# Tracked carrier chassis for hire

**Who needs it**
- Rental firms hire out small carriers to builders and landscapers, who cross lawns, mud and kerbs.
- They want a low, battery-powered, rubber-tracked chassis with a flat deck. The operator walks beside it with a radio handset.

**Load and deck**
- Payload 300 kg, spread over 400 x 400 mm or more.
- Unbroken deck area at least 1,000 mm wide and 750 mm long, at most 420 mm above ground.
- A person (1.5 kN) may step up on any corner.

**Size and mass**
- At most 1,700 mm long, 1,350 mm wide and 320 kg with battery.
- Ground clearance at least 60 mm.

**Driving, fully laden**
- At least 2 km/h on the level, for 1.5 hours.
- Climbs, descends and parks on 20 degrees.
- Turns on the spot on dry concrete.
- Mean ground pressure at most 30 kPa, to spare lawns.
- 48 V, to suit the hirers' chargers; 2.4 kW rated at the motor shafts.

**Safety and transport**
- An emergency stop within reach at each end; it also stops when the radio signal is lost.
- Can be lashed down with 2.5 kN straps, and towed with a dead drive.

**Environment and upkeep**
- Left outdoors in rain and mud; electrical parts to IP65.
- Depots tension and change tracks with hand tools.

**Volume and maker**
- 120 a year.
- The maker is a steel fabricator with cutting, forming, welding, machining and painting. It can call on foundries, forges, moulders, and suppliers of drives, hydraulics and electronics.

**Design reasoning**

## What 585 kg asks of two tracks

I start from a mass budget of 250 kg, but the pieces come to about 285 kg. I therefore work every load at 585 kg, or 5,740 N.

- **Turning on concrete:** the axles stand 105 and 315 mm from the middle, 210 on average. At friction 0.9 the scrub is 0.9 x 5,740 x 0.21 / 0.98 = 1,107 N a track. Rolling resistance at 0.1 adds 287 N. On a 114.6 mm pitch radius that makes 160 N m a sprocket.
- **Climbing 20 degrees:** (1,963 + 539) / 2 x 0.1146 = 143 N m.
- **Shock:** a laden track slips at friction 0.7: 0.7 x 2,870 x 0.1146 = 230 N m, or 2.0 kN of pull.

Turning sizes the drive, not the slope.

## Fitting deck, tracks and drive into 420 mm

| Choice | Alternative | Why it loses |
|---|---|---|
| Deck over the tracks | Deck between them | Even 1,350 mm wide, 200 mm tracks leave at most 950 mm; the brief wants 1,000 |
| Tracks 200 mm wide | 150 mm | 5,740 / (2 x 0.63 x 0.15) = 30.4 kPa; a longer track would raise the turning torque |
| Ten-tooth sprocket | Twelve teeth | The same pull needs 192 N m, above the 185 that the drive gives from rest |
| Worm gearboxes, motors lengthwise | Motors and planetary reducers in line across | At 1,350 mm wide, two motors with brakes and the inner coupling halves leave about 100 mm for each two-stage reducer |
| Sprocket on its own two bearings | Sprocket overhung on the gearbox shaft | 2.0 kN of pull and twice 1.5 kN of tension, at 187 mm, give about 610 MPa in a 25 mm shaft |
| Screw tensioner | Grease cylinder with recoil spring | It needs a grease gun and has seals to leak; the screw needs a spanner |

The track's top lies at 310 mm. Above it come 27 mm of air, a 30 mm rail and a 3 mm plate, so the deck is at 370 mm and its screw heads at 373.

The deck is H-shaped. A 1,200 x 880 mm plate carries the load, and four fenders cover the track ends. The rear recess leaves the gearboxes open to the air. The front one gives access to isolator, charge socket, fan and stop button.

## Torque from motor to track

| Stage | Gives | Needed |
|---|---|---|
| Motor, 1,200 W at 1,500 rpm | 7.6 N m rated, 13.1 peak | |
| Through 30:1, running at 74% | 169 N m | 160 |
| Through 30:1, from rest at 47% | 185 N m | 160 |
| Size 63 gearbox | 160 N m, 200 up to 500 rpm of the worm | 160, but 230 in a jolt: missed |
| Chain coupling | 560 N m | 230 |
| Two coupling keys, counted as 1.5 | 93 MPa at 200 N m, 107 at 230 | under 100: missed in a jolt |

One coupling key would see 139 MPa, so there are two. For jolts the keyed joints must be made stronger, along with the gearboxes. The driver's current limit falls with speed to keep within the gearbox's rating: at full speed its 27 A give about 157 N m.

The sprocket shaft runs in two flanged bearing units, one on each side of the sprocket, so the gearbox is spared the track's pull. A stay ties the inner bearing plate to the hull. Shims under the gearbox feet and slots in them set the coupling in line. With its chain off, the track runs free for towing. It is then unbraked too, and on a slope the machine could roll over whoever opens the coupling: beside each coupling, a yellow plate on the rear bulkhead calls for a braked vehicle on a tow bar before a chain comes off, and until both are back on.

A 30:1 worm can't be trusted to hold, so each motor has a spring-applied 4 N m brake. That is 120 N m at the sprocket before worm friction helps, against 112 for parking on 20 degrees. Driven backwards, the worm passes at most 2 - 1 / 0.74 = 65%, so parking asks 112 / 30 x 0.65 = 2.4 N m of each brake.

## Wheels that never leave the mud

Four fixed axles pass through a 60 mm square beam inside each track. Each carries a 140 mm wheel on both ends, straddling the guide horns. At walking pace I leave out springs. With half the laden weight on one axle, each wheel bears 1,435 N, 14 mm from the shoulder of its 20 mm journal: 26 MPa of bending there.

The beam's rear end is cut back at 45 degrees, so that horns lifted by a stone pass under it.

The idler sits in a fork on a 40 mm bar that slides in a guide tube. An M16 screw pushes it up to 25 mm forward as the track stretches, and backs off to let it return 72 mm when the track is released. Two M10 bolts clamp the bar to the tube's roof.

## What 120 a year means for each piece

| Pieces | Material | Process | What it asks of the shape |
|---|---|---|---|
| Deck, fenders, side plates, floor, bulkheads | S235, 2 to 3 mm | Laser | Flat outlines, holes in the same cut |
| Shelf, gearbox brackets | S235, 4 and 6 mm | Laser, brake | Straight bends |
| Deck rails, bearers, posts | S355, 30 mm tube | Saw, drill | Square cuts |
| Track beams, cross members | S235 tube | Saw, drill | Beam holes drilled in line in a jig |
| Road wheels, idlers | Ductile iron | Sand cast, turn | 3 degree draft, 5 mm web |
| Sprockets | Wear steel 450 HB, 15 mm | Laser | Flat; the hub is separate |
| Sprocket hubs, shafts | C45 | Turn, broach or mill | Few diameters |
| Battery straps | DC01, 3 mm | Laser, brake | Open hat |
| Lid gasket | Foam | Laser | Constant width |

Tracks, gearboxes, motors, couplings, bearings, seals, warning plates and electrics are bought, apart from the control box and its interface board.

## A bay that breathes, with sealed parts in it

Battery, driver, contactor and control box stand between the bulkheads. A filter fan blows over them, the air leaves round the motors, and four valves drain the floor. The bay isn't sealed, so the electrical parts in it must be.

A laden descent returns an estimated 550 W. If the battery can't take it, two 300 W resistors on the side plates share it at 275 W each. That is close to their rating, which counts on a good heat sink: whether 3 mm of steel is one must be worked out.

No cable crosses a moving joint, and there are no hoses. Each stop button has two contacts, in two loops; either loop drops the contactor and both brakes.

## Building it, and changing a track

1. Weld track frames, hull and deck frame; paint them.
2. Fit road wheels, then idlers in their forks.
3. Fit the motor driver, then slide each built-up sprocket into its bearing plates from behind.
4. Push the geared motors through the rear bulkhead, shim them and close the couplings. Stick a warning plate above each motor.
5. Put on and tension the tracks.
6. Fit the remaining electrics and the battery, then deck frame, bearers and plates.

To change a track, the depot takes off the deck plate, lifts off the deck frame after six M8 screws, slackens the idler and slides the loop off sideways.

## Check against the brief

| Target | Verdict |
|---|---|
| 300 kg payload | Missed: a laden track's jolt, 230 N m, can break a gearbox made for 200. With the load centred the torques suffice to drive and climb; deck and frame to be load tested |
| Deck 1,000 x 750, under 420 mm | Met: 1,200 x 880, at 373 over the screw heads |
| Person on a corner | To be tested: estimated 280 MPa in S355, sinking up to 10 of the 27 mm over the track. Tipping the empty machine takes 881 N m if its mass is centred, and the person brings 1.5 kN x 0.435 m = 653; its centre of mass is to be measured |
| 1,700 x 1,350 mm | Met: 1,500 x 1,200 |
| 320 kg | To be weighed: about 285 |
| Clearance 60 mm | Met: 68 |
| Kerbs | To be tested laden, up and down; the brief gives no height |
| 2 km/h | Met: 58 rpm x 0.72 m = 2.5 km/h |
| 1.5 hours | To be tested: 574 N x 0.70 m/s = 400 W at the tracks, about 700 W at the battery, so 1,440 Wh gives 2 hours |
| 20 degrees | Missed: a jolt can break a gearbox, and its brake then no longer holds. With the payload centred the torques suffice, 143 N m to climb against 157 at full speed and 185 from rest, and 2.4 of each brake's 4 N m to park; load off centre and descent to be tested |
| Turn on concrete | To be tested: 160 N m with the axles evenly loaded, against 185 from rest; with all the weight on the end axles it takes 223, more than the drive gives. A stronger drive, or end axles set a little higher, must be worked out before release |
| 30 kPa | Met: 23 |
| 48 V, 2.4 kW | Met by the motors' rating; the driver's limit holds the two to about 2.2 kW |
| Stops at both ends | Buttons met, one in each recess; the stop circuit is to be tested |
| Stop on lost signal | To be tested with the control software, which is still to be written |
| Lashing at 2.5 kN | To be tested: four 8 mm eyes |
| Towing | Tracks run free with both coupling chains off; the eyes are to be tested, as for lashing |
| Rain and mud, IP65 | Parts in the bay bought to IP65 or better; antenna and control box to be tested |
| 120 a year | Met: no process here needs more |
| Hand tools | Met, with a jack for a track change: the idler's 72 mm frees 144 mm of loop, and 20 mm horns need 126 |

Trade-offs, and what they leave open:

- Turning uses the gearbox's whole continuous rating, and soft soil may ask slightly more; the stronger gearboxes must cover that.
- Without a recoil spring, a stone in the track loads the idler directly. What that puts on its axle, fork and screw is still to be calculated, and may call for a spring.
- The shelf's twist under peak torque is to be measured.
- A track change means lifting off the deck frame.

## Holding 585 kg on a slope

A 230 N m jolt exceeds the gearbox's 200, and grippier ground can pass more. The brakes hold through the gearboxes, so one that breaks on a slope lets the machine run away. Stronger ones must be worked out for the heavier track at friction 0.9; they will cost mass and room on the shelf.

The model that follows doesn't yet have these gearboxes, and that holds up its release.

design.py (build123d, millimetres) builds the pieces and their assembly, and ends with product, the parts list, where each made piece names the folder of its shop programs. Its other words: bodies: what moves as one, the first standing still; joins: how the copies of a body hold; joints: a tree, each at 0 in the pose drawn; stops: copies that meet at the end of a range; couples: gears, screws, belts and cables; followers: pushed along until they touch; rolls: how it runs on the floor; cables: drawn only; order: each copy with the way it comes from, and how far; show: about six seconds of the product at work; along: threaded on before the wire is fixed; carries: the load of its use; yearly: how many are made in a year; spec: the ratings, loads, sizes and flows of such a product; drives: what moves each axis; tools: tool points with their payload. Part 1 of 4:

FILE: design.py
"""Electric rubber-tracked carrier chassis with an H-shaped deck.

x runs to the right, y forward from the drive end, z up from the floor. Of each pair of copies the left one comes first.
"""
import math

from build123d import *


# ---- Deck and deck frame
WIDTH, LENGTH, HEIGHT = 1200, 1500, 370
FENDER_W, FENDER_L = 230, 310
DECK_T, DECK_CORNER, SEAM = 3, 2, 1
# The rails are S355: 1.5 kN on a corner, a person stepping up, gives 280 MPa at the end cross rail's screw hole, and sinks it 10 at most.
RAIL, RAIL_WALL, RAIL_R = 30, 2, 4
FENDER_END_T, FENDER_SCREW_EDGE = 3, 20
M6_HOLE, DECK_HOLE = 6.6, 7.5  # the deck's holes take up what the welded frame strays
POST_X = 70
BEARER_WALL, BEARER_R, NOTCH_PLAY = 2.5, 5, 1  # of cross rails and bearers
RAIL_SEAT, RAIL_SEAT_HOLE, M8_HOLE, KEY_HOLE = (36, 26, 8), 22, 9, 15  # RAIL_SEAT_HOLE: from the side plate
RIVNUT_D, RIVNUT_HEAD, RIVNUT_L, RIVNUT_THREAD = 9, 10, 15, 8
BAY_Y, RECESS_X = LENGTH / 2 - FENDER_L, WIDTH / 2 - FENDER_W
RAIL_TOP = HEIGHT - DECK_T
RAIL_Z, RAIL_BOTTOM = RAIL_TOP - RAIL / 2, RAIL_TOP - RAIL
OUTER_RAIL_X, FENDER_RAIL_X = (WIDTH - RAIL) / 2, RECESS_X + RAIL / 2
OUTER_RAIL_L, CROSS_RAIL_L, FENDER_RAIL_L = LENGTH - 2 * FENDER_END_T, WIDTH - 2 * RAIL, FENDER_L - FENDER_END_T
CROSS_RAIL_YS = (-BAY_Y + RAIL / 2, 0, BAY_Y - RAIL / 2)
BEARER_YS = (CROSS_RAIL_YS[0] / 2, CROSS_RAIL_YS[2] / 2)
WEEP_HOLE, WEEP_Y = 6.5, 230  # drains a fender rail
FENDER_SCREW_YS = (RAIL / 2, FENDER_L - FENDER_SCREW_EDGE)  # from the seam
OUTER_RAIL_HOLES = sorted([*CROSS_RAIL_YS, *(end * (BAY_Y + y) for end in (-1, 1) for y in FENDER_SCREW_YS)])

# ---- Track, 200 x 72 x 41
TRACK_X, TRACK_W, TRACK_PITCH, TRACK_LINKS = 490, 200, 72, 41
CARCASS, CORD, LUG_H = 20, 12, 21  # CORD: from the inner face to the steel cords
TRACK_T = CARCASS + LUG_H
LUG_FROM, LUG_BASE, LUG_TOP, KNOB_W, KNOB_L = 16, 38, 20, 20, 32
WINDOW_W, CORE_L = 24, 32
HORN_H, HORN_BASE, HORN_TIP = 20, (29, 26), (12, 14)  # across, along

# ---- Drive
DRIVE_Y, AXIS_Z, GEARBOX_X = -570, 166, 247
TEETH, PITCH_R, TOOTH_TURN = 10, 114.6, 12
ROOT_R = PITCH_R - CORD
TIP_R, TOOTH_BASE, TOOTH_TIP, SPROCKET_T = ROOT_R + CARCASS, 28, 14, 15  # the gullets leave a core 3 of backlash
MUD_HOLE, MUD_HOLE_PCD = 32, 142
HUB_D, HUB_L, HUB_FLANGE_D, HUB_FLANGE_T, HUB_PCD, HUB_SCREWS, HUB_HOLE = 50, 56, 96, 10, 74, 6, 9
HUB_SET_SCREW_Z, HUB_FLOAT = 18, 0.5
SHAFT_D, OUTPUT_D, OUTPUT_L, SHAFT_PLAY, SHOULDER_R = 30, 25, 112, 0.02, 1
KEY_W, KEY_H, KEYWAY_DEPTH, HUB_KEYWAY, HUB_KEY_L, OUTPUT_KEY_L, COUPLING_KEY_L = 8, 7, 4, 3.3, 50, 100, 40  # DIN 6885
KEY_PAIR = (0, 180)  # the hubs of coupling and sprocket have two keys each, whose flanks stay under 100 MPa at the peak torque
END_WASHER_D, END_WASHER_T, END_THREAD, END_DRILL, TAP_MOUTH, CENTRE_D = 36, 6, 24, 30, 12, 7
CENTRE_DEPTH = math.cos(math.radians(30))  # of its diameter, for a 60 degree centre hole
UNIT_SQUARE, UNIT_BOLTS, UNIT_FLANGE_T, UNIT_BOSS_D, UNIT_BOSS_H = 108, 83, 13, 80, 31  # UCF206
UNIT_RING_D, UNIT_RING_FROM, UNIT_RING_TO, UNIT_SET_SCREW_Z = 40, 2, 40, 35
COLLAR_D, COLLAR_L, SHAFT_COLLAR_L, COLLAR_EDGE = 36, 4, 3, 0.3
COUPLING_D, COUPLING_L, COUPLING_GAP, COUPLING_SET_SCREW_Z = 53, 45, 9.7, 16  # of each hub of a 5014 chain coupling
COUPLING_PRESS = 0.04  # s6 in 30 H7: the hubs go on warm, and don't work on their keys when the torque reverses
COUPLING_TEETH, CHAIN_PITCH, ROLLER_D, TOOTH_W, CHAIN_W, LINK_H = 14, 15.875, 10.16, 8.7, 38, 15  # ANSI 50-2
CASING_D, CASING_W, CASING_WALL = 101, 85, 3
# The motor gives 7.6 N m at 29 A and 13.1 at 50 A; the worm passes 0.74 of it running and 0.47 from rest (185 N m).
# The gearbox bears 160 N m at full speed and 200 up to 500 rpm of the worm. The driver's limit keeps to that: 50 A at rest, 37 A at 500 rpm, 27 A from 1400 rpm.
# At 585 kg a turn on the spot takes 132 to 160 N m on concrete (friction 0.7 to 0.9), and up to 164 on soil with the whole track bearing; the worm makes 500 rpm in it.
# The sprockets make 50 rpm at rated torque and 58 on the level: 2.2 and 2.5 km/h. SHOCK_NM: a laden track slips.
RATIO, RATED_NM, PEAK_NM, SHOCK_NM, OUTPUT_RPM = 30, 160, 200, 230, 58

# ---- Worm gearbox, size 63, about its output axis
CASE_W, CASE_L, CASE_UP, CASE_DOWN, CORE_W, WORM_Z = 103, 144, 102, 72, 72, 63
PAD_L, PAD_H, FOOT_HOLE, FOOT_PITCH = 40, 1.5, 8.5, (85, 100)
FIN_T, FIN_H, FIN_PITCH, FINS = 3, 6, 12, 5
FACE_W, FACE_PCD, FACE_THREAD, SPIGOT_D, SPIGOT_H = 106, 95, 14, 80, 2.5
INPUT_Y, INPUT_FLANGE_T, CAP_D, PLUG_Y, LABEL, LABEL_Z = 95, 8, 52, 28, (40, 24), 17
OUTPUT_BEARING, OUTPUT_BEARING_X, OUTPUT_SEAL, OUTPUT_SEAL_X = (45, 75, 16), 24, (45, 65, 10), 43
TAIL_BEARING, TAIL_BEARING_Y, INPUT_BEARING, INPUT_BEARING_Y = (25, 52, 15), -62, (35, 62, 14), 54
INPUT_SEAL, INPUT_SEAL_Y, SEAL_LIP, SEAL_PRESS, WORM_D = (35, 52, 8), 74, 1, 0.15, 26
BRACKET_T, BRACKET_R, BRACKET_L, BRACKET_UP, BRACKET_FOOT, BRACKET_CORNER, BRACKET_HOLE = 6, 8, 140, 64, 48, 5, SPIGOT_D + 0.4
BRACKET_BOLT_X, BRACKET_BOLT_PITCH, BRACKET_SLOT = 34, 90, (13, 9)
FOOT_Z, SHIM_W, SHIM_T = 92, 34, 2

# ---- Motor with an IEC 80 B14 face, from that face
MOTOR_D, MOTOR_L, MOTOR_PCD, MOTOR_SHAFT, MOTOR_KEY = 120, 240, 100, (19, 40), 6
MOTOR_WALL, MOTOR_END, STATOR_L, ROTOR_D = 5, 24, 150, 60
MOTOR_RIBS, RIB_T, RIB_D, RIB_FROM = 36, 2.5, 134, 45
WHEEL_BEARING, MOTOR_TAIL_BEARING = (20, 47, 14), (17, 40, 12)  # 6204 and 6203
BRAKE_D, BRAKE_L, BRAKE_LEAD_Z = 90, 45, -25
LEAD_R, PHASE_ANGLES, HALL_ANGLE, OUTLET_L = 53, (105, 120, 135), 60, 4  # from straight up
MOTOR_HOLE = 140  # the bay's air leaves through the gap round each motor
WARNING, WARNING_T, WARNING_AT = (160, 30), 1.5, (265, 318)  # WARNING_AT: x and z on the rear bulkhead, above that gap
MOTOR_Y, MOTOR_Z = DRIVE_Y + INPUT_Y, AXIS_Z + WORM_Z

# ---- Running gear
WHEEL_D, WHEEL_W, WHEEL_RIM, WHEEL_HUB_L, WHEEL_PITCH = 140, 28, 5, 40, 210
IDLER_D, IDLER_W, IDLER_RIM, IDLER_HUB_L, IDLER_Y = 204, 20, 7, 56, 546
WEB_T, WHEEL_HUB_D, CAST_FILLET, DRAFT, TREAD_EDGE = 5, 60, 4, 3, 1
SEAT_D = WHEEL_BEARING[1] - 0.02  # N7: the outer rings turn with the wheel
LIP_BORE, CIRCLIP_GROOVE, CIRCLIP_T = 40, (49.5, 1.85), 1.75  # DIN 472, 47
AXLE_D, JOURNAL_D, JOURNAL_X, AXLE_THREAD, AXLE_THREAD_L, RELIEF = 28, 19.98, 44, 16, 22, (13, 4)
AXLE_HOLE = AXLE_D  # bright bar, h9, in a drilled hole
IDLER_SPACER_L, SPACER_EDGE, IDLER_CENTRE_D = 12, 0.5, 5
WHEEL_SEAL, IDLER_SEAL = (AXLE_D, LIP_BORE, 5), (AXLE_D, WHEEL_BEARING[1], 5)
HUB_CAP_FLANGE, HUB_CAP_D, HUB_CAP_H, HUB_CAP_SPIGOT, HUB_CAP_T, HUB_CAP_PRESS = 51, 44, 18, 4, 1, 0.16
WHEEL_STACK, IDLER_STACK = 2 * WHEEL_BEARING[2], 2 * WHEEL_BEARING[2] + IDLER_SPACER_L  # from the lip to the circlip
WHEEL_Z = TRACK_T + WHEEL_D / 2
WHEEL_YS = [(k - 1.5) * WHEEL_PITCH for k in range(4)]
WHEEL_X = JOURNAL_X + WHEEL_BEARING[2]  # from the track's middle to each wheel's

# ---- Lower frame
BEAM, BEAM_WALL, TUBE_R, BEAM_FROM, BEAM_TO, BEAM_CAP, BEAM_CAP_T = 60, 3, 5, -405, 352, 56, 3
BEAM_MITRE, REAR_CAP_L = 45, 78  # the rear end is cut back underneath, about BEAM_FROM on the beam's axis
CROSS, CROSS_WALL = 50, 2.5
CROSS_L, CROSS_YS = 2 * TRACK_X - BEAM, (-WHEEL_PITCH, 0, WHEEL_PITCH)
PLATE_T, PLATE_HALF, PLATE_REACH, PLATE_KNEE, PLATE_LAP, PLATE_SLOT, SLOT_LEAD = 10, 56, 220, 150, 50, 42, 3
STAY, STAY_WALL, STAY_R, STAY_Z = 40, 3, 6, 120
SIDE_X, SIDE_T, WALL_T, FLOOR_T = 353, 3, 2, 2
FLOOR_Z = WHEEL_Z + CROSS / 2
FLOOR_TOP = FLOOR_Z + FLOOR_T
POST_L, DRAIN_D, DRAIN_PITCH = RAIL_BOTTOM - FLOOR_TOP, 8, (670, 840)
SHELF_Y, SHELF_Z, SHELF_T, SHELF_R, SHELF_LIP = -655, FOOT_Z - SHIM_T, 4, 4, 22
CHEEK_ZS, CHEEK_RUN, CHEEK_RELIEF = (105, 150), 60, 114
STAY_L = TRACK_X - BEAM / 2 - PLATE_T - SIDE_X - SIDE_T
EYE_D, EYE_HOLE, EYE_T, EYE_CORNER, EYE_TAPER = 54, 26, 8, 5, 50  # each bears a strap's 2.5 kN from any side
FRONT_EYE_OUT, FRONT_EYE_LAP, REAR_EYE_OUT, REAR_EYE_LAP, REAR_EYE_SHANK = 28, 54, 20, 160, 34

# ---- Tensioner
GUIDE, GUIDE_WALL, GUIDE_R, GUIDE_FROM, GUIDE_L = 50, 4, 8, 78, 256  # EN 10219 tube
BAR, BAR_L, BAR_CHAMFER, BAR_LEAD, NUT_PLATE, NUT_PLATE_T = 40, 258, 5, 1, 50, 20
ARM_T, ARM_W, ARM_TIP, ARM_SLOT, YOKE_T, YOKE_GAP, FORK_PLAY = 8, 44, 24, 20.3, 10, 23, 0.2
SLACKEN, TIGHTEN = 72, 25  # slackened, the track's horns pass over every wheel
CLAMP_D, CLAMP_YS, CLAMP_SLOT_W = 10, (170, 290), 10.2
COVER_W, COVER_T, COVER_LAP = 34, 4, 5
TENSION_D, TENSION_L, TENSION_PITCH, TENSION_NUT_T = 16, 130, 2, 8  # head and locknut stay between the middle wheels, where a spanner passes
FORK_X = IDLER_STACK / 2 + IDLER_SPACER_L + FORK_PLAY
YOKE_Y = IDLER_Y - IDLER_D / 2 - YOKE_GAP - YOKE_T
BAR_Y, BAR_Z = YOKE_Y - BAR_L, AXIS_Z + GUIDE / 2 - GUIDE_WALL - BAR / 2  # clamped up against the guide's roof
IDLER_AXLE_HALF = FORK_X + ARM_T

# ---- Electrics
LEAD_Z, PLUG_Z = FLOOR_TOP + 20, FLOOR_TOP + 47
BATTERY, BATTERY_Y, BATTERY_POLE_XS, BATTERY_POLE_Z, CHARGE_PORT_X, POLE_L = (300, 240, 170), 220, (-110, 12), 215, -20, 8
SHEET_T, SHEET_R, TRAY_LIP, TRAY_PITCH, PAD, PAD_T, PAD_CORNER = 2, 2, 25, (120, 120), (50, 220), 5, 3
PAD_X, STRAP_W, STRAP_T, STRAP_R, STRAP_FOOT, STRAP_BOLT_X, BATTERY_PLAY = 110, 40, 3, 3, 27, 167, 0.5
STRAP_PAD, STRAP_PAD_T, STRAP_PAD_X, STRAP_SQUEEZE = (20, 20), 5, 135, 1  # 40 Shore A: some 200 N a pad
BATTERY_Z = FLOOR_TOP + SHEET_T + PAD_T
DRIVER, DRIVER_Y, DRIVER_PITCH, PHASE_XS, HALL_X, CHOPPER_X, SUPPLY_X = (230, 150, 58), -325, (250, 120), (80, 62, 44), 62, 31, 12
CONTACTOR, CONTACTOR_AT, CONTACTOR_PITCH = (60, 50, 70), (-150, -70), 76
FUSE, FUSE_AT, FUSE_PITCH = (36, 90, 36), (-240, 135), 54
BLOCK, BLOCK_AT, BLOCK_PITCH, BLOCK_WAY, BLOCK_OUT = (40, 36, 30), (-150, 55), 62, 12, 4
PANEL_Z, ISOLATOR_X, SOCKET_X, ANTENNA_X = 260, -255, -100, 281
REAR_BUTTON_Z, FRONT_BUTTON_Y, FRONT_BUTTON_Z, STOP_GLAND_Z = 255, BAY_Y + 35, 304, 236
STOP_PLATE, STOP_PLATE_CORNER = (100, 65, 76), 30  # across, along, high
RESISTOR, RESISTOR_AT, RESISTOR_PITCH, RESISTOR_OUTLET = (184, 60, 30), (-30, 270), 200, 18  # RESISTOR_AT: y and z on each side plate
FAN_AT, FAN, FAN_DEPTH, FAN_HOOD, FAN_HOOD_H, FAN_PITCH, FAN_FLANGE_T = (130, 240), 120, 44, 150, 16, (136, 136), 4
ISOLATOR_D, ISOLATOR_DEPTH, ISOLATOR_PITCH, ISOLATOR_STUD_X = 50, 50, 76, 14
PANEL_THREAD, BUTTON_HOLE, BUTTON_DEPTH, BUTTON_STROKE, SOCKET_DEPTH, ANTENNA_DEPTH = 22, 22.5, 46, 4, 30, 14
BASE_T, LID, LID_CORNER, LID_PITCH = 3, (160, 236), 8, (144, 160)
LID_POST_L, LID_POST_STUD, LID_POST_THREAD = 50, 10, 12
GASKET_T, GASKET_SQUEEZE, GASKET_OVER = 6, 2, 3
BOX, BOX_WALL, BOX_R, BOX_AT = (120, 220, LID_POST_L - GASKET_T + GASKET_SQUEEZE), 5, 10, (268, 215)
GLAND_XS, GLAND_D, GLAND_PITCH = (-39, -13, 13, 39), 12, 1.5
BOARD, BOARD_CORNER, BOARD_HOLE, BOARD_Y, BOARD_PITCH, STANDOFF_L, STANDOFF_THREAD = (104, 80, 1.6), 3, 3.2, -30, (92, 44), 14, 6.5
TERMINAL_PITCH, TERMINAL_DEPTH, TERMINAL_OUT, TERMINAL_PIN_Y = 3.81, 9.2, 12, 8
RECEIVER, RECEIVER_Y = (28, 36, 24), 64
CLINCH_HOLE = {3: 4.2, 4: 5.4, 6: 8.7}
RETURN_X, CROSSING_Y, SIGNAL_Y, BRAKE_Y, STOP_RUN_Y, STOP_RUN_XS = -305, BLOCK_AT[1], -90, -125, 390, (176, 157)
CLIP_SPOTS = [(RETURN_X, 200, 0), (RETURN_X, -30, 0), (120, CROSSING_Y, 90), (-60, CROSSING_Y, 90), (SUPPLY_X, -160, 0),
              (150, SIGNAL_Y, 90), (160, BRAKE_Y, 90), (-110, BRAKE_Y, 90), (170, STOP_RUN_Y, 90), (STOP_RUN_XS[0], BATTERY_Y, 0), (STOP_RUN_XS[1], -280, 0),
              (BOX_AT[0] + GLAND_XS[1], -30, 0), (BOX_AT[0] + GLAND_XS[2], -60, 0), (BOX_AT[0] + GLAND_XS[3], -90, 0)]

SIDES, SIDE_NAMES = (-1, 1), ("left", "right")
ON_FLOOR = (Align.CENTER, Align.CENTER, Align.MIN)
HANGING = (Align.CENTER, Align.CENTER, Align.MAX)


# ======== Helpers
def grid(pitch, at=(0, 0)):
    """The four corners of a rectangle of holes."""
    return [(at[0] + i * pitch[0] / 2, at[1] + j * pitch[1] / 2) for i in SIDES for j in SIDES]


def circle_of(pcd, count, start=0):
    """Places at even steps on a pitch circle."""
    angles = [math.radians(start + 360 * k / count) for k in range(count)]
    return [(pcd / 2 * math.cos(a), pcd / 2 * math.sin(a)) for a in angles]


def section(points):
    """Half the section of a round piece, from (radius, height) corners."""
    with BuildSketch(Plane.XZ) as half:
        Polygon(*points, align=None)
    return half.sketch


def along_x(x, y, z, way=1):
    """A place whose z axis runs across the chassis and whose x axis points up."""
    return Location(Plane((x, y, z), x_dir=(0, 0, 1), z_dir=(way, 0, 0)))


def along_y(x, y, z, way=1):
    """A place whose z axis runs along the chassis and whose x axis points up."""
    return Location(Plane((x, y, z), x_dir=(0, 0, 1), z_dir=(0, way, 0)))


def lengthwise(x, y=0, z=0):
    """The place of a plate that stands along the chassis, with its left face at x."""
    return Location(Plane((x, y, z), x_dir=(0, 1, 0), z_dir=(1, 0, 0)))


def crosswise(y, x=0, z=0):
    """The place of a plate that stands across the chassis, with its front face at y."""
    return Location(Plane((x, y, z), x_dir=(1, 0, 0), z_dir=(0, -1, 0)))


def tube_section(size, wall, radius):
    """A cold-formed square tube that runs along y."""
    with BuildSketch(Plane.XZ) as tube:
        RectangleRounded(size, size, radius)
        RectangleRounded(size - 2 * wall, size - 2 * wall, radius - wall, mode=Mode.SUBTRACT)
    return tube.sketch


def open_slot(width, length):
    """A slot from the origin along x, whose mouth flares."""
    r = width / 2
    with BuildSketch() as slot:
        Circle(r)
        Polygon((0, -r), (length - SLOT_LEAD, -r), (length, -r - SLOT_LEAD), (length, r + SLOT_LEAD), (length - SLOT_LEAD, r), (0, r), align=None)
    return slot.sketch


def bent_section(plane, corners, thickness, radius):
    """Bent sheet seen along its bends, from the corners of its middle line."""
    with BuildSketch(plane) as bent:
        with BuildLine():
            FilletPolyline(*corners, radius=radius + thickness / 2)
        trace(line_width=thickness)
    return bent.sketch


# ======== Deck
def make_deck_plate():
    with BuildPart() as plate:
        with BuildSketch():
            RectangleRounded(WIDTH, 2 * BAY_Y, DECK_CORNER)
            with Locations([(side * OUTER_RAIL_X, y) for side in SIDES for y in CROSS_RAIL_YS]):
                Circle(DECK_HOLE / 2, mode=Mode.SUBTRACT)
        extrude(amount=DECK_T)
    return plate.part


def make_fender():
    with BuildPart() as plate:
        with BuildSketch():
            with Locations((0, (FENDER_L + SEAM) / 2)):
                RectangleRounded(FENDER_W, FENDER_L - SEAM, DECK_CORNER)
            with Locations([(side * (FENDER_W - RAIL) / 2, y) for side in SIDES for y in FENDER_SCREW_YS]):
                Circle(DECK_HOLE / 2, mode=Mode.SUBTRACT)
        extrude(amount=DECK_T)
    return plate.part


def make_outer_rail():
    with BuildPart() as rail:
        extrude(tube_section(RAIL, RAIL_WALL, RAIL_R), amount=OUTER_RAIL_L / 2, both=True)
        with Locations([(0, y, RAIL / 2) for y in OUTER_RAIL_HOLES]):
            CounterSinkHole(RIVNUT_D / 2, RIVNUT_HEAD / 2, RAIL / 2, 90)
    return rail.part


def make_fender_rail():
    with BuildPart() as rail:
        extrude(tube_section(RAIL, RAIL_WALL, RAIL_R), amount=-FENDER_RAIL_L)
        with Locations([(0, y, RAIL / 2) for y in FENDER_SCREW_YS]):
            CounterSinkHole(RIVNUT_D / 2, RIVNUT_HEAD / 2, RAIL / 2, 90)
        with Locations((0, WEEP_Y, 0)):
            Cylinder(WEEP_HOLE / 2, RAIL, align=HANGING, mode=Mode.SUBTRACT)
    return rail.part


RAIL_SCREW_X, BEARER_L = SIDE_X - RAIL_SEAT_HOLE, 2 * (SIDE_X + SIDE_T)


def make_screwed_rail(length):
    """A screw goes through its top and holds its bottom on each seat"""
    with BuildPart() as rail:
        extrude(tube_section(RAIL, BEARER_WALL, BEARER_R), amount=length / 2, both=True)
        with Locations([(0, end * RAIL_SCREW_X, RAIL / 2) for end in SIDES]):
            CounterBoreHole(M8_HOLE / 2, KEY_HOLE / 2, RAIL / 2)
    return rail.part


def make_cross_rail():
    """With the outer and fender rails it makes the deck frame, which lifts off the hull for a change of tracks."""
    return make_screwed_rail(CROSS_RAIL_L)


def make_deck_bearer():
    """Halves the deck plate's span between two cross rails; it comes out for the battery"""
    return make_screwed_rail(BEARER_L)


def make_rail_seat():
    """Welded to the side plate while it is screwed to its rail"""
    with BuildPart() as seat:
        Box(*RAIL_SEAT, align=(Align.MAX, Align.CENTER, Align.MIN))
        with Locations((-RAIL_SEAT_HOLE, 0)):
            Hole(8 / 2)  # M8
    return seat.part


def make_deck_post():
    """Leads a load in the deck's middle down to the middle cross member"""
    with BuildPart() as post:
        extrude(tube_section(RAIL, RAIL_WALL, RAIL_R), amount=-POST_L)
    return post.part


def make_fender_end():
    with BuildPart() as strip:
        with BuildSketch():
            RectangleRounded(FENDER_W, RAIL, RAIL_R)
        extrude(amount=FENDER_END_T)
    return strip.part


# ======== Bay and shelf
FLOOR_SCREWS = [*grid(DRIVER_PITCH, (0, DRIVER_Y)), *grid(TRAY_PITCH, (0, BATTERY_Y)),
                *((CONTACTOR_AT[0], CONTACTOR_AT[1] + end * CONTACTOR_PITCH / 2) for end in SIDES),
                *((x + side * pitch / 2, y) for (x, y), pitch in ((FUSE_AT, FUSE_PITCH), (BLOCK_AT, BLOCK_PITCH)) for side in SIDES),
                *grid((2 * STRAP_BOLT_X, TRAY_PITCH[1]), (0, BATTERY_Y))]
FLOOR_NUTS = FLOOR_SCREWS + grid(LID_PITCH, BOX_AT)
SHELF_BOLTS = [(side * GEARBOX_X + face * (FACE_W / 2 + BRACKET_BOLT_X), DRIVE_Y + end * BRACKET_BOLT_PITCH / 2)
               for side in SIDES for face in SIDES for end in SIDES]
ISOLATOR_SCREWS = [(ISOLATOR_X + side * ISOLATOR_PITCH / 2, PANEL_Z) for side in SIDES]
FAN_SCREWS = grid(FAN_PITCH, FAN_AT)
RESISTOR_SCREWS = [(RESISTOR_AT[0] + end * RESISTOR_PITCH / 2, RESISTOR_AT[1]) for end in SIDES]
SEAT_YS = (*CROSS_RAIL_YS, *BEARER_YS)


def make_side_plate():
    """Stands on the cross members and carries the deck; its low tail is the shelf's cheek, and it draws the heat off a braking resistor."""
    bottom = SHELF_Z - SHELF_LIP
    with BuildPart() as plate:
        with BuildSketch() as outline:
            Polygon((SHELF_Y, bottom), (-BAY_Y, bottom), (-BAY_Y + CHEEK_RUN, FLOOR_Z), (BAY_Y, FLOOR_Z), (BAY_Y, RAIL_TOP),
                    (-BAY_Y, RAIL_TOP), (-BAY_Y, CHEEK_ZS[1]), (SHELF_Y, CHEEK_ZS[0]), align=None)
            fillet(outline.vertices().group_by(Axis.X)[0], 6)
            with Locations([(y, RAIL_Z) for y in SEAT_YS]):
                Rectangle(RAIL + 2 * NOTCH_PLAY, RAIL, mode=Mode.SUBTRACT)
            with Locations((DRIVE_Y, AXIS_Z)):
                Circle(CHEEK_RELIEF / 2, mode=Mode.SUBTRACT)  # round the coupling
            with Locations(RESISTOR_SCREWS):
                Circle(CLINCH_HOLE[6] / 2, mode=Mode.SUBTRACT)
        extrude(amount=SIDE_T)
    return plate.part


def make_eye(length, shank):
    """A lug for towing and lashing; its shank runs along x, and is welded all round on a side plate."""
    r = EYE_D / 2
    top = [(EYE_TAPER, shank - r), (r / 2, r)] if shank < EYE_D else []
    with BuildPart() as eye:
        with BuildSketch() as outline:
            Polygon((0, -r), (length, -r), (length, shank - r), *top, (0, r), align=None)
            fillet(outline.vertices().filter_by(lambda v: v.X > 0), EYE_CORNER)
            Circle(r)
            Circle(EYE_HOLE / 2, mode=Mode.SUBTRACT)
        extrude(amount=EYE_T)
    return eye.part


def make_front_eye():
    """Lies on the corner where side plate, floor and bulkhead meet"""
    return make_eye(FRONT_EYE_OUT + FRONT_EYE_LAP, EYE_D)


def make_rear_eye():
    """Lies level with the shelf, and doubles the cheek under the coupling"""
    return make_eye(REAR_EYE_OUT + REAR_EYE_LAP, REAR_EYE_SHANK)


def make_rear_bulkhead():
    bottom = SHELF_Z - SHELF_LIP
    with BuildPart() as plate:
        with BuildSketch():
            with Locations((0, (RAIL_BOTTOM + bottom) / 2)):
                Rectangle(2 * SIDE_X, RAIL_BOTTOM - bottom)
            with Locations([(side * GEARBOX_X, MOTOR_Z) for side in SIDES]):
                Circle(MOTOR_HOLE / 2, mode=Mode.SUBTRACT)
            with Locations((0, REAR_BUTTON_Z)):
                Circle(BUTTON_HOLE / 2, mode=Mode.SUBTRACT)
        extrude(amount=WALL_T)
    return plate.part


def make_front_bulkhead():
    """The control panel"""
    with BuildPart() as plate:
        with BuildSketch():
            with Locations((0, (RAIL_BOTTOM + FLOOR_Z) / 2)):
                Rectangle(2 * SIDE_X, RAIL_BOTTOM - FLOOR_Z)
            for x, d in ((ISOLATOR_X, ISOLATOR_D), (SOCKET_X, PANEL_THREAD), (ANTENNA_X, GLAND_D)):
                with Locations((x, PANEL_Z)):
                    Circle((d + 0.5) / 2, mode=Mode.SUBTRACT)
            with Locations((0, STOP_GLAND_Z)):
                Circle((GLAND_D + 0.5) / 2, mode=Mode.SUBTRACT)
            with Locations(FAN_AT):
                RectangleRounded(FAN + 1, FAN + 1, 8, mode=Mode.SUBTRACT)
            for d, places in ((6, ISOLATOR_SCREWS), (4, FAN_SCREWS)):
                with Locations(places):
                    Circle(CLINCH_HOLE[d] / 2, mode=Mode.SUBTRACT)
        extrude(amount=WALL_T)
    return plate.part


def make_stop_plate():
    """Holds the front stop button upright, below any load on the deck; its two flanges shield the switch and its lead"""
    half, middle, bottom = (STOP_PLATE[0] - SHEET_T) / 2, SHEET_T / 2, SHEET_T - STOP_PLATE[2]
    with BuildPart() as plate:
        extrude(bent_section(Plane.XZ, [(-half, bottom), (-half, middle), (half, middle), (half, bottom)], SHEET_T, SHEET_R), amount=STOP_PLATE[1], dir=(0, 1, 0))
        chamfer(plate.edges().filter_by(Axis.X).group_by(Axis.Z)[0].group_by(Axis.Y)[-1], STOP_PLATE_CORNER)
        with Locations((0, FRONT_BUTTON_Y - BAY_Y)):
            Hole(BUTTON_HOLE / 2)
    return plate.part


def make_floor_plate():
    """The bay is ventilated, not sealed: spray that gets in drains by valves at its corners, and each electric part in it is IP65 or better"""
    with BuildPart() as plate:
        with BuildSketch():
            Rectangle(2 * SIDE_X, 2 * (BAY_Y - WALL_T))
            with Locations(FLOOR_NUTS):
                Circle(CLINCH_HOLE[6] / 2, mode=Mode.SUBTRACT)
            with Locations(grid(DRAIN_PITCH)):
                Circle(DRAIN_D / 2, mode=Mode.SUBTRACT)
        extrude(amount=FLOOR_T)
    return plate.part


def make_shelf():
    """Carries the gearbox brackets; its free edge is turned down."""
    middle = SHELF_T / 2
    corners = [(-BAY_Y, middle), (SHELF_Y + middle, middle), (SHELF_Y + middle, SHELF_T - SHELF_LIP)]
    with BuildPart() as shelf:
        extrude(bent_section(Plane.YZ, corners, SHELF_T, SHELF_R), amount=SIDE_X, both=True)
        with Locations(SHELF_BOLTS):
            Hole(BRACKET_SLOT[1] / 2)
    return shelf.part


# ======== Track frames
UNIT_HOLES = grid((UNIT_BOLTS, UNIT_BOLTS))
BEAM_END = Pos(0, BEAM_FROM) * Rot(90 + BEAM_MITRE, 0, 0)  # on the mitred face, looking out


def make_cross_member():
    with BuildPart() as tube:
        extrude(tube_section(CROSS, CROSS_WALL, TUBE_R), amount=CROSS_L / 2, both=True)
    return tube.part


def make_beam_stay():
    """Ties the inner bearing plate to the hull at the rear bulkhead, so that sprocket and gearbox stay in line under load."""
    with BuildPart() as tube:
        extrude(tube_section(STAY, STAY_WALL, STAY_R), amount=STAY_L / 2, both=True)
    return tube.part


def make_track_beam():
    """Its rear end slopes, so that the track's horns pass under it when a kerb or a stone lifts the run behind the first road wheel."""
    with BuildPart() as beam:
        extrude(Pos(0, BEAM_TO) * tube_section(BEAM, BEAM_WALL, TUBE_R), amount=BEAM_TO - BEAM_FROM + BEAM, dir=(0, -1, 0))
        split(bisect_by=Plane(BEAM_END), keep=Keep.BOTTOM)
        with Locations([along_x(0, y, 0) for y in WHEEL_YS]):
            Hole(AXLE_HOLE / 2)
    return beam.part


def make_cap(length):
    with BuildPart() as cap:
        with BuildSketch():
            RectangleRounded(BEAM_CAP, length, 3)
        extrude(amount=BEAM_CAP_T)
    return cap.part


def make_beam_cap():
    return make_cap(BEAM_CAP)


def make_rear_beam_cap():
    """Closes the beam's sloping end, and is the horns' ramp; the weld along its lower edge is dressed flush."""
    return make_cap(REAR_CAP_L)


def make_bearing_plate():
    """Reaches back from the beam to one of the two flanged bearings beside the sprocket; the built-up sprocket slides into its slot from behind."""
    lap_top, lap_bottom = WHEEL_Z - AXIS_Z + PLATE_LAP / 2, WHEEL_Z - AXIS_Z - PLATE_LAP / 2
    with BuildPart() as plate:
        with BuildSketch() as outline:
            Polygon((-PLATE_HALF, -PLATE_HALF), (PLATE_HALF, -PLATE_HALF), (PLATE_KNEE, lap_bottom), (PLATE_REACH, lap_bottom),
                    (PLATE_REACH, lap_top), (PLATE_HALF, PLATE_HALF), (-PLATE_HALF, PLATE_HALF), align=None)
            fillet(outline.vertices().group_by(Axis.X)[0], 14)
            add(Rot(0, 0, 180) * open_slot(PLATE_SLOT, PLATE_HALF), mode=Mode.SUBTRACT)
            with Locations(UNIT_HOLES):
                Circle(10 / 2, mode=Mode.SUBTRACT)  # M10
        extrude(amount=PLATE_T)
    return plate.part


def axle_profile(*steps):
    """(radius, z) corners of half an axle: its (diameter, end) steps, then a relief and the thread."""
    corners, start = [], 0
    for d, end in steps:
        corners += [(d / 2, start), (d / 2, end - 0.5), (d / 2 - 0.5, end)]
        start = end
    tip = start + AXLE_THREAD_L
    return corners + [(RELIEF[0] / 2, start), (RELIEF[0] / 2, start + RELIEF[1] - 1.5), (AXLE_THREAD / 2, start + RELIEF[1]),
                      (AXLE_THREAD / 2, tip - 1.5), (AXLE_THREAD / 2 - 1.5, tip)]


WHEEL_AXLE_PROFILE = axle_profile((AXLE_D, JOURNAL_X), (JOURNAL_D, WHEEL_X + WHEEL_BEARING[2] - 0.5))
IDLER_AXLE_PROFILE = axle_profile((JOURNAL_D, IDLER_AXLE_HALF - 0.5))


def make_axle(profile, centre=0):
    """With centre: a centre hole of that diameter in one end."""
    with BuildPart() as axle:
        revolve(section([(0, 0), *profile, (0, profile[-1][1])]), Axis.Z)
        mirror(about=Plane.XY)
        if centre:
            with Locations((0, 0, profile[-1][1])):
                Cone(0, centre / 2, CENTRE_DEPTH * centre, align=HANGING, mode=Mode.SUBTRACT)
    return axle.part


def make_wheel_axle():
    return make_axle(WHEEL_AXLE_PROFILE)


def make_idler_axle():
    return make_axle(IDLER_AXLE_PROFILE, IDLER_CENTRE_D)


def cast_wheel_section(d, width, rim, hub_l):
    """Half the section of a disc wheel without its bore: hub, web and rim, drafted from the middle."""
    slope = math.tan(math.radians(DRAFT))
    hub_r, rim_r = WHEEL_HUB_D / 2, d / 2 - rim
    upper = [(0, hub_l / 2), (hub_r - slope * (hub_l - WEB_T) / 2, hub_l / 2), (hub_r, WEB_T / 2),
             (rim_r - slope * (width - WEB_T) / 2, WEB_T / 2), (rim_r, width / 2), (d / 2, width / 2)]
    with BuildSketch(Plane.XZ) as half:
        Polygon(*[(r, -z) for r, z in upper], *upper[::-1], align=None)
        fillet(half.vertices().filter_by(lambda v: abs(abs(v.Y) - WEB_T / 2) < 0.01), CAST_FILLET)
    return half.sketch


def bore_profile(hub_l, stack):
    """(radius, z) corners of a wheel's bore from its mouth down: lead-in, circlip groove, seat for two 6204, lip with the seal's seat."""
    top, seat, clip = hub_l / 2, SEAT_D / 2, stack / 2
    return [(seat + 0.5, top), (seat, top - 0.5), (seat, clip + CIRCLIP_GROOVE[1]), (CIRCLIP_GROOVE[0] / 2, clip + CIRCLIP_GROOVE[1]),
            (CIRCLIP_GROOVE[0] / 2, clip), (seat, clip), (seat, -clip), (LIP_BORE / 2, -clip), (LIP_BORE / 2, 0.5 - top), (LIP_BORE / 2 + 0.5, -top)]


def make_disc_wheel(d, width, rim, hub_l, stack):
    with BuildPart() as wheel:
        revolve(cast_wheel_section(d, width, rim, hub_l), Axis.Z)
        chamfer(wheel.edges().filter_by(GeomType.CIRCLE).group_by(SortBy.RADIUS)[-1], TREAD_EDGE)
        revolve(section([(0, hub_l / 2), *bore_profile(hub_l, stack), (0, -hub_l / 2)]), Axis.Z, mode=Mode.SUBTRACT)
    return wheel.part


def make_road_wheel():
    return make_disc_wheel(WHEEL_D, WHEEL_W, WHEEL_RIM, WHEEL_HUB_L, WHEEL_STACK)


def make_idler():
    return make_disc_wheel(IDLER_D, IDLER_W, IDLER_RIM, IDLER_HUB_L, IDLER_STACK)


def make_ring(bore, d, length, edge=0.0):
    """A plain ring that stands on z = 0, with chamfered edges if edge is given."""
    with BuildPart() as ring:
        with BuildSketch():
            Circle(d / 2)
            Circle(bore / 2, mode=Mode.SUBTRACT)
        extrude(amount=length)
        if edge:
            chamfer(ring.edges().filter_by(GeomType.CIRCLE), edge)
    return ring.part


IDLER_SPACER, IDLER_RING = (20.1, AXLE_D, IDLER_SPACER_L), (LIP_BORE, WHEEL_BEARING[1] - 0.2, IDLER_SPACER_L)
SHAFT_SPACER = (SHAFT_D + 0.1, UNIT_RING_D, BEAM / 2 + PLATE_T + UNIT_RING_FROM - HUB_L / 2 - HUB_FLOAT)  # short, so that the bearings are never pinched
END_WASHER = (11, END_WASHER_D, END_WASHER_T)


def make_idler_spacer():
    return make_ring(*IDLER_SPACER, SPACER_EDGE)


def make_idler_ring():
    """Stands between the two outer rings, so that the second one is pressed home against it."""
    return make_ring(*IDLER_RING, SPACER_EDGE)


def make_shaft_spacer():
    return make_ring(*SHAFT_SPACER, SPACER_EDGE)


def make_end_washer():
    return make_ring(*END_WASHER)


# ======== Tensioner
CLAMP_SLOT_YS, CLAMP_SLOT_L = [y + (TIGHTEN - SLACKEN) / 2 - GUIDE_FROM for y in CLAMP_YS], SLACKEN + TIGHTEN + CLAMP_D
COVER_FROM, COVER_TO = (y + end * (reach + CLAMP_D / 2 + COVER_LAP) for y, end, reach in zip(CLAMP_YS, SIDES, (SLACKEN + TIGHTEN, TIGHTEN + COVER_LAP)))


def make_guide_tube():
    """Two bolts in its milled slots keep the slide bar in line, end its travel, and clamp it flat against the roof."""
    with BuildPart() as guide:
        extrude(tube_section(GUIDE, GUIDE_WALL, GUIDE_R), amount=-GUIDE_L)
        with BuildSketch(Plane.XY.offset(GUIDE / 2)):
            with Locations([(0, y) for y in CLAMP_SLOT_YS]):
                SlotOverall(CLAMP_SLOT_L, CLAMP_SLOT_W, rotation=90)
        extrude(amount=-GUIDE_WALL, mode=Mode.SUBTRACT)
    return guide.part


def make_slot_cover():
    """The clamp bolts' washer; it keeps mud out of the slots wherever the track is taut."""
    with BuildPart() as cover:
        with BuildSketch():
            with Locations((0, (COVER_FROM + COVER_TO) / 2)):
                RectangleRounded(COVER_W, COVER_TO - COVER_FROM, 4)
            with Locations([(0, y) for y in CLAMP_YS]):
                Circle((CLAMP_D + 0.5) / 2, mode=Mode.SUBTRACT)
        extrude(amount=COVER_T)
    return cover.part


def make_nut_plate():
    with BuildPart() as plate:
        Box(NUT_PLATE, NUT_PLATE, NUT_PLATE_T, align=ON_FLOOR)
        Hole(TENSION_D / 2)  # M16
    return plate.part


def make_slide_bar():
    """Its chamfers clear the tube's inside corners; it goes in greased."""
    with BuildPart() as bar:
        Box(BAR, BAR_L, BAR, align=(Align.CENTER, Align.MIN, Align.CENTER))
        chamfer(bar.edges().filter_by(Axis.Y), BAR_CHAMFER)
        chamfer(bar.edges().filter_by(Axis.X).group_by(Axis.Y)[0], BAR_LEAD)
        with Locations([(0, y - BAR_Y) for y in CLAMP_YS]):
            Hole(CLAMP_D / 2)  # M10
    return bar.part


def make_fork_yoke():
    """The arms are welded to it on a jig a little wider than the idler's bearings and spacers; the axle's nuts draw them in."""
    with BuildPart() as yoke:
        Box(2 * FORK_X, ARM_W, YOKE_T, align=ON_FLOOR)
    return yoke.part


def make_fork_arm():
    """The built-up idler slides into its slot, and the track's pull keeps the axle at the slot's root."""
    with BuildPart() as arm:
        with BuildSketch() as outline:
            with Locations((ARM_TIP, 0)):
                Rectangle(IDLER_Y - YOKE_Y + ARM_TIP, ARM_W, align=(Align.MAX, Align.CENTER))
            fillet(outline.vertices().group_by(Axis.X)[-1], 6)
            add(open_slot(ARM_SLOT, ARM_TIP), mode=Mode.SUBTRACT)
        extrude(amount=ARM_T)
    return arm.part


# ======== Sprocket and shafts
# The gearbox has a shaft of its own, and a chain coupling takes up what is left between it and the sprocket's; with that chain off, the machine can be towed
STUB_X, STUB_SEAT = GEARBOX_X - OUTPUT_L / 2 + 1, OUTPUT_L - 1  # its inner end, 1 short of the hollow output's
STUB_L = STUB_SEAT + COLLAR_L + COUPLING_L
COUPLING_X, SHAFT_X = STUB_X + STUB_L + COUPLING_GAP / 2, STUB_X + STUB_L + COUPLING_GAP
UNIT_X = BEAM / 2 + PLATE_T  # from the track's middle to each bearing unit
HUB_Z, SHAFT_L = TRACK_X - SHAFT_X, TRACK_X + UNIT_X + UNIT_RING_TO + 3 - SHAFT_X
END_R, SEAT_R, PRESS_R = (OUTPUT_D - SHAFT_PLAY) / 2, (SHAFT_D - SHAFT_PLAY) / 2, (SHAFT_D + COUPLING_PRESS) / 2


def shaft_profile(inner_r, collar_from, collar_l, outer_r, length):
    """(radius, z) corners of a shaft with a seat on each side of its collar."""
    r, collar_to = COLLAR_D / 2, collar_from + collar_l
    return [(inner_r - 1, 0), (inner_r, 1), (inner_r, collar_from), (r - COLLAR_EDGE, collar_from), (r, collar_from + COLLAR_EDGE),
            (r, collar_to - COLLAR_EDGE), (r - COLLAR_EDGE, collar_to), (outer_r, collar_to), (outer_r, length - 1), (outer_r - 1, length)]


STUB_PROFILE = shaft_profile(END_R, STUB_SEAT, COLLAR_L, PRESS_R, STUB_L)
SHAFT_PROFILE = shaft_profile(PRESS_R, COUPLING_L, SHAFT_COLLAR_L, SEAT_R, SHAFT_L)
STUB_KEYS = [(OUTPUT_D, STUB_SEAT / 2, OUTPUT_KEY_L, KEY_PAIR[:1]), (SHAFT_D, STUB_L - COUPLING_L / 2, COUPLING_KEY_L, KEY_PAIR)]  # seat's diameter, middle, length, angles
SHAFT_KEYS = [(SHAFT_D, HUB_Z, HUB_KEY_L, KEY_PAIR), (SHAFT_D, COUPLING_L / 2, COUPLING_KEY_L, KEY_PAIR)]
HUB_PROFILE = [(HUB_D / 2 - 1, -HUB_L / 2), (HUB_D / 2, 1 - HUB_L / 2), (HUB_D / 2, -SPROCKET_T / 2 - HUB_FLANGE_T),
               (HUB_FLANGE_D / 2 - 0.5, -SPROCKET_T / 2 - HUB_FLANGE_T), (HUB_FLANGE_D / 2, 0.5 - SPROCKET_T / 2 - HUB_FLANGE_T),
               (HUB_FLANGE_D / 2, -0.5 - SPROCKET_T / 2), (HUB_FLANGE_D / 2 - 0.5, -SPROCKET_T / 2), (HUB_D / 2, -SPROCKET_T / 2),
               (HUB_D / 2, HUB_L / 2 - 1), (HUB_D / 2 - 1, HUB_L / 2)]
HUB_HOLES = circle_of(HUB_PCD, HUB_SCREWS, 30)


def make_sprocket():
    """Each tooth enters a window of the track and pushes on the core behind it"""
    foot = math.sqrt(ROOT_R ** 2 - (TOOTH_BASE / 2) ** 2)
    with BuildSketch() as tooth:
        with BuildLine():
            RadiusArc((foot, -TOOTH_BASE / 2), (TIP_R, -TOOTH_TIP / 2), -40)
            Line((TIP_R, -TOOTH_TIP / 2), (TIP_R, TOOTH_TIP / 2))
            RadiusArc((TIP_R, TOOTH_TIP / 2), (foot, TOOTH_BASE / 2), -40)
            Polyline((foot, TOOTH_BASE / 2), (foot - 5, 0), (foot, -TOOTH_BASE / 2))
        make_face()
    with BuildPart() as sprocket:
        with BuildSketch() as outline:
            Circle(ROOT_R)
            with PolarLocations(0, TEETH, 90 - TOOTH_TURN):
                add(tooth.sketch)
            fillet(outline.vertices().filter_by(lambda v: abs(v.Y) > 0.01), 4)
            Circle((HUB_D + 0.4) / 2, mode=Mode.SUBTRACT)
            with Locations(circle_of(MUD_HOLE_PCD, HUB_SCREWS)):
                Circle(MUD_HOLE / 2, mode=Mode.SUBTRACT)
            with Locations(HUB_HOLES):
                Circle(HUB_HOLE / 2, mode=Mode.SUBTRACT)
        extrude(amount=SPROCKET_T)
    return sprocket.part


def make_sprocket_hub():
    bore = SHAFT_D / 2
    with BuildPart() as hub:
        revolve(section([(bore, 0.5 - HUB_L / 2), (bore + 0.5, -HUB_L / 2), *HUB_PROFILE, (bore + 0.5, HUB_L / 2), (bore, HUB_L / 2 - 0.5)]), Axis.Z)
        Box(2 * (bore + HUB_KEYWAY), KEY_W, HUB_L, mode=Mode.SUBTRACT)
        with Locations(HUB_HOLES):
            Hole(8 / 2)  # M8
        with Locations(along_x(HUB_D / 2, 0, HUB_SET_SCREW_Z)):
            Hole(6 / 2, HUB_D / 2)  # M6, over a key
    return hub.part


def make_keyed_shaft(profile, keys):
    with BuildPart() as shaft:
        with BuildSketch(Plane.XZ) as half:
            Polygon((0, 0), *profile, (0, profile[-1][1]), align=None)
            fillet(half.vertices().filter_by(lambda v: 0 < v.X <= PRESS_R + 0.001 and 2 < v.Y < profile[-1][1] - 2), SHOULDER_R)
        revolve(axis=Axis.Z)
        for d, middle, length, angles in keys:
            for angle in angles:
                with BuildSketch(Plane.YZ.rotated((0, 0, angle)).offset(d / 2 - KEYWAY_DEPTH)):
                    with Locations((0, middle)):
                        SlotOverall(length, KEY_W, rotation=90)
                extrude(amount=KEY_H, mode=Mode.SUBTRACT)
    return shaft.part


def make_output_shaft():
    """The end bolt draws its collar against the gearbox's hollow output"""
    with BuildPart() as shaft:
        add(make_keyed_shaft(STUB_PROFILE, STUB_KEYS))
        with Locations(Plane.XY.rotated((180, 0, 0))):
            Hole(10 / 2, END_THREAD)  # M10
            CounterSinkHole(8.5 / 2, TAP_MOUTH / 2, END_DRILL, 60)
    return shaft.part


def make_drive_shaft():
    with BuildPart() as shaft:
        add(make_keyed_shaft(SHAFT_PROFILE, SHAFT_KEYS))
        with Locations((0, 0, SHAFT_L)):
            Cone(0, CENTRE_D / 2, CENTRE_DEPTH * CENTRE_D, align=HANGING, mode=Mode.SUBTRACT)  # centre hole
    return shaft.part


FACE_BOLTS = circle_of(FACE_PCD, 4, 45)


def make_gearbox_bracket():
    """An angle whose upright face lies on x = 0 and whose foot stands on z = 0."""
    axis = AXIS_Z - FOOT_Z
    corners = [(BRACKET_T / 2, axis + BRACKET_UP), (BRACKET_T / 2, BRACKET_T / 2), (BRACKET_FOOT, BRACKET_T / 2)]
    with BuildPart() as bracket:
        extrude(bent_section(Plane.XZ, corners, BRACKET_T, BRACKET_R), amount=BRACKET_L / 2, both=True)
        fillet(bracket.edges().filter_by(Axis.X).group_by(Axis.Z)[-1], BRACKET_CORNER)
        with BuildSketch(Plane.YZ.shift_origin((0, 0, axis))):
            Circle(BRACKET_HOLE / 2)
            with Locations(FACE_BOLTS):
                Circle(BRACKET_SLOT[1] / 2)
        with BuildSketch():
            with Locations([(BRACKET_BOLT_X, end * BRACKET_BOLT_PITCH / 2) for end in SIDES]):
                SlotOverall(*BRACKET_SLOT, rotation=90)
        extrude(amount=BRACKET_T, mode=Mode.SUBTRACT)
    return bracket.part

def make_foot_shim():
    """Cut from 0.5 to 4 thick and picked at assembly: with the feet's slots it sets the two halves of the coupling in line"""
    with BuildPart() as shim:
        with BuildSketch():
            with Locations((BRACKET_FOOT - SHIM_W / 2, 0)):
                RectangleRounded(SHIM_W, BRACKET_L, 2)
            with Locations([(BRACKET_BOLT_X, end * BRACKET_BOLT_PITCH / 2) for end in SIDES]):
                Circle(M8_HOLE / 2, mode=Mode.SUBTRACT)
        extrude(amount=SHIM_T)
    return shim.part


# ======== Chain coupling, bought
CHAIN_PCD = CHAIN_PITCH / math.sin(math.pi / COUPLING_TEETH)
ROLLERS = circle_of(CHAIN_PCD, COUPLING_TEETH)


def make_coupling_hub():
    """Its back lies on z = 0, against the shaft's shoulder; bore 30 H7 with two DIN 6885 keyways."""
    bore, r, rim = SHAFT_D / 2, COUPLING_D / 2, CHAIN_PCD / 2 + 2
    with BuildPart() as hub:
        revolve(section([(bore, SHOULDER_R), (bore + SHOULDER_R, 0), (r - 1, 0), (r, 1), (r, COUPLING_L - TOOTH_W), (rim, COUPLING_L - TOOTH_W), (rim, COUPLING_L), (bore, COUPLING_L)]), Axis.Z)
        with Locations(ROLLERS):
            Hole(ROLLER_D / 2)
        Box(2 * (bore + HUB_KEYWAY), KEY_W, COUPLING_L, align=ON_FLOOR, mode=Mode.SUBTRACT)
        with Locations(along_x(r, 0, COUPLING_SET_SCREW_Z)):
            Hole(6 / 2, r)  # M6, over a key
    return hub.part


def make_coupling_chain():
    """Duplex chain with a joint pin; each row of link plates is drawn as a ring"""
    with BuildPart() as chain:
        with Locations(ROLLERS):
            Cylinder(ROLLER_D / 2, CHAIN_W)
        for z, thickness in ((-CHAIN_W / 2, 5), (-4.4, 8.8), (CHAIN_W / 2 - 5, 5)):
            with Locations((0, 0, z)):
                add(make_ring(CHAIN_PCD - LINK_H, CHAIN_PCD + LINK_H, thickness))
    return chain.part


def make_coupling_casing():
    """One of the two halves that guard the chain and hold its grease; their screws and seals are left out"""
    r, hub, half = CASING_D / 2, COUPLING_D / 2, CASING_W / 2
    with BuildPart() as casing:
        revolve(section([(hub, -half), (hub + 6, -half), (r, 14 - half), (r, half - 14), (hub + 6, half), (hub, half), (hub, half - CASING_WALL), (hub + 4, half - CASING_WALL),
                         (r - CASING_WALL, half - 15), (r - CASING_WALL, 15 - half), (hub + 4, CASING_WALL - half), (hub, CASING_WALL - half)]), Axis.Z, revolution_arc=180)
    return casing.part


# ======== Rubber track, bought
TRACK_WHEELS = [(DRIVE_Y, AXIS_Z, ROOT_R), (WHEEL_YS[0], WHEEL_Z, WHEEL_D / 2), (WHEEL_YS[-1], WHEEL_Z, WHEEL_D / 2), (IDLER_Y, AXIS_Z, IDLER_D / 2)]


def track_runs(out):
    """The four straight runs, out from the track's inner face: start, end and the angle of the outward normal."""
    runs = []
    for (y0, z0, r0), (y1, z1, r1) in zip(TRACK_WHEELS, TRACK_WHEELS[1:] + TRACK_WHEELS[:1]):
        angle = math.atan2(z1 - z0, y1 - y0) - math.acos((r0 - r1) / math.hypot(y1 - y0, z1 - z0))
        normal = Vector(math.cos(angle), math.sin(angle))
        runs.append((Vector(y0, z0) + normal * (r0 + out), Vector(y1, z1) + normal * (r1 + out), angle))
    return runs


def track_outline(out):
    """The loop, out from the track's inner face, from the top of the sprocket round by the floor."""
    runs = track_runs(out)
    with BuildLine() as loop:
        for (_, before, _), (start, end, _), (_, _, r) in zip(runs[-1:] + runs[:-1], runs, TRACK_WHEELS):
            RadiusArc(before, start, -(r + out))
            Line(start, end)
    return Plane.YZ * Wire(loop.edges())


def track_cores():
    """A place on the cord line at each steel core, with z pointing outward."""
    cord = track_outline(CORD)
    first = cord.param_at_point((0, DRIVE_Y - PITCH_R * math.cos(math.radians(TOOTH_TURN)), AXIS_Z + PITCH_R * math.sin(math.radians(TOOTH_TURN))))
    places = []
    for k in range(TRACK_LINKS):
        u = (first + (k + 0.5) / TRACK_LINKS) % 1
        point, normal = cord @ u, (cord % u).cross(Vector(1, 0, 0))
        outward = normal if normal.dot(point - Vector(0, 0, AXIS_Z)) > 0 else -normal
        places.append(Location(Plane(point, x_dir=(1, 0, 0), z_dir=outward)))
    return places


def track_link():
    """What stands on each core: two tread lugs outside, two guide horns inside."""
    lug_w, face, sunk = TRACK_W / 2 - LUG_FROM - 2, CARCASS - CORD, 3
    blocks = [(LUG_FROM + lug_w / 2, face - sunk, (lug_w, LUG_BASE), LUG_FROM + lug_w / 2 - 3, face + LUG_H, (lug_w - 14, LUG_TOP)),
              (LUG_FROM + KNOB_W / 2 + 2, face - sunk, (KNOB_W + 6, KNOB_L + 14), LUG_FROM + KNOB_W / 2 + 2, face + LUG_H, (KNOB_W - 2, KNOB_L)),
              ((WINDOW_W + HORN_BASE[0]) / 2, sunk - CORD, HORN_BASE, (WINDOW_W + HORN_TIP[0]) / 2 + 3, -CORD - HORN_H, HORN_TIP)]
    with BuildPart() as link:
        for x0, z0, base, x1, z1, tip in blocks:
            with BuildSketch(Plane((x0, 0, z0))):
                Rectangle(*base)
            with BuildSketch(Plane((x1, 0, z1))):
                Rectangle(*tip)
            loft(ruled=True)
        mirror(about=Plane.YZ)
    return link.part


def make_track():
    """The cores are rigid: round a wheel it is the windows between them that narrow."""
    link, cores = track_link(), track_cores()
    with BuildPart() as track:
        extrude(Face(track_outline(CARCASS), [track_outline(0)]), amount=TRACK_W / 2, both=True)
        with Locations(cores):
            add(link)
        with BuildSketch(Plane.YZ):
            for core, following in zip(cores, cores[1:] + cores[:1]):
                way = math.copysign(CORE_L / 2, (core.inverse() * following).position.Y)
                corners = [(place * Pos(0, y, z)).position for place, y, z in ((core, way, -CARCASS), (core, way, CARCASS), (following, -way, CARCASS), (following, -way, -CARCASS))]
                Polygon(*[(corner.Y, corner.Z) for corner in corners], align=None)
        extrude(amount=WINDOW_W / 2, both=True, mode=Mode.SUBTRACT)
    return track.part


# ======== Worm gearbox, bought
WORM_PLANE = Plane((0, 0, WORM_Z), x_dir=(0, 0, 1), z_dir=(0, 1, 0))
MOTOR_BOLTS = circle_of(MOTOR_PCD, 4, 45)
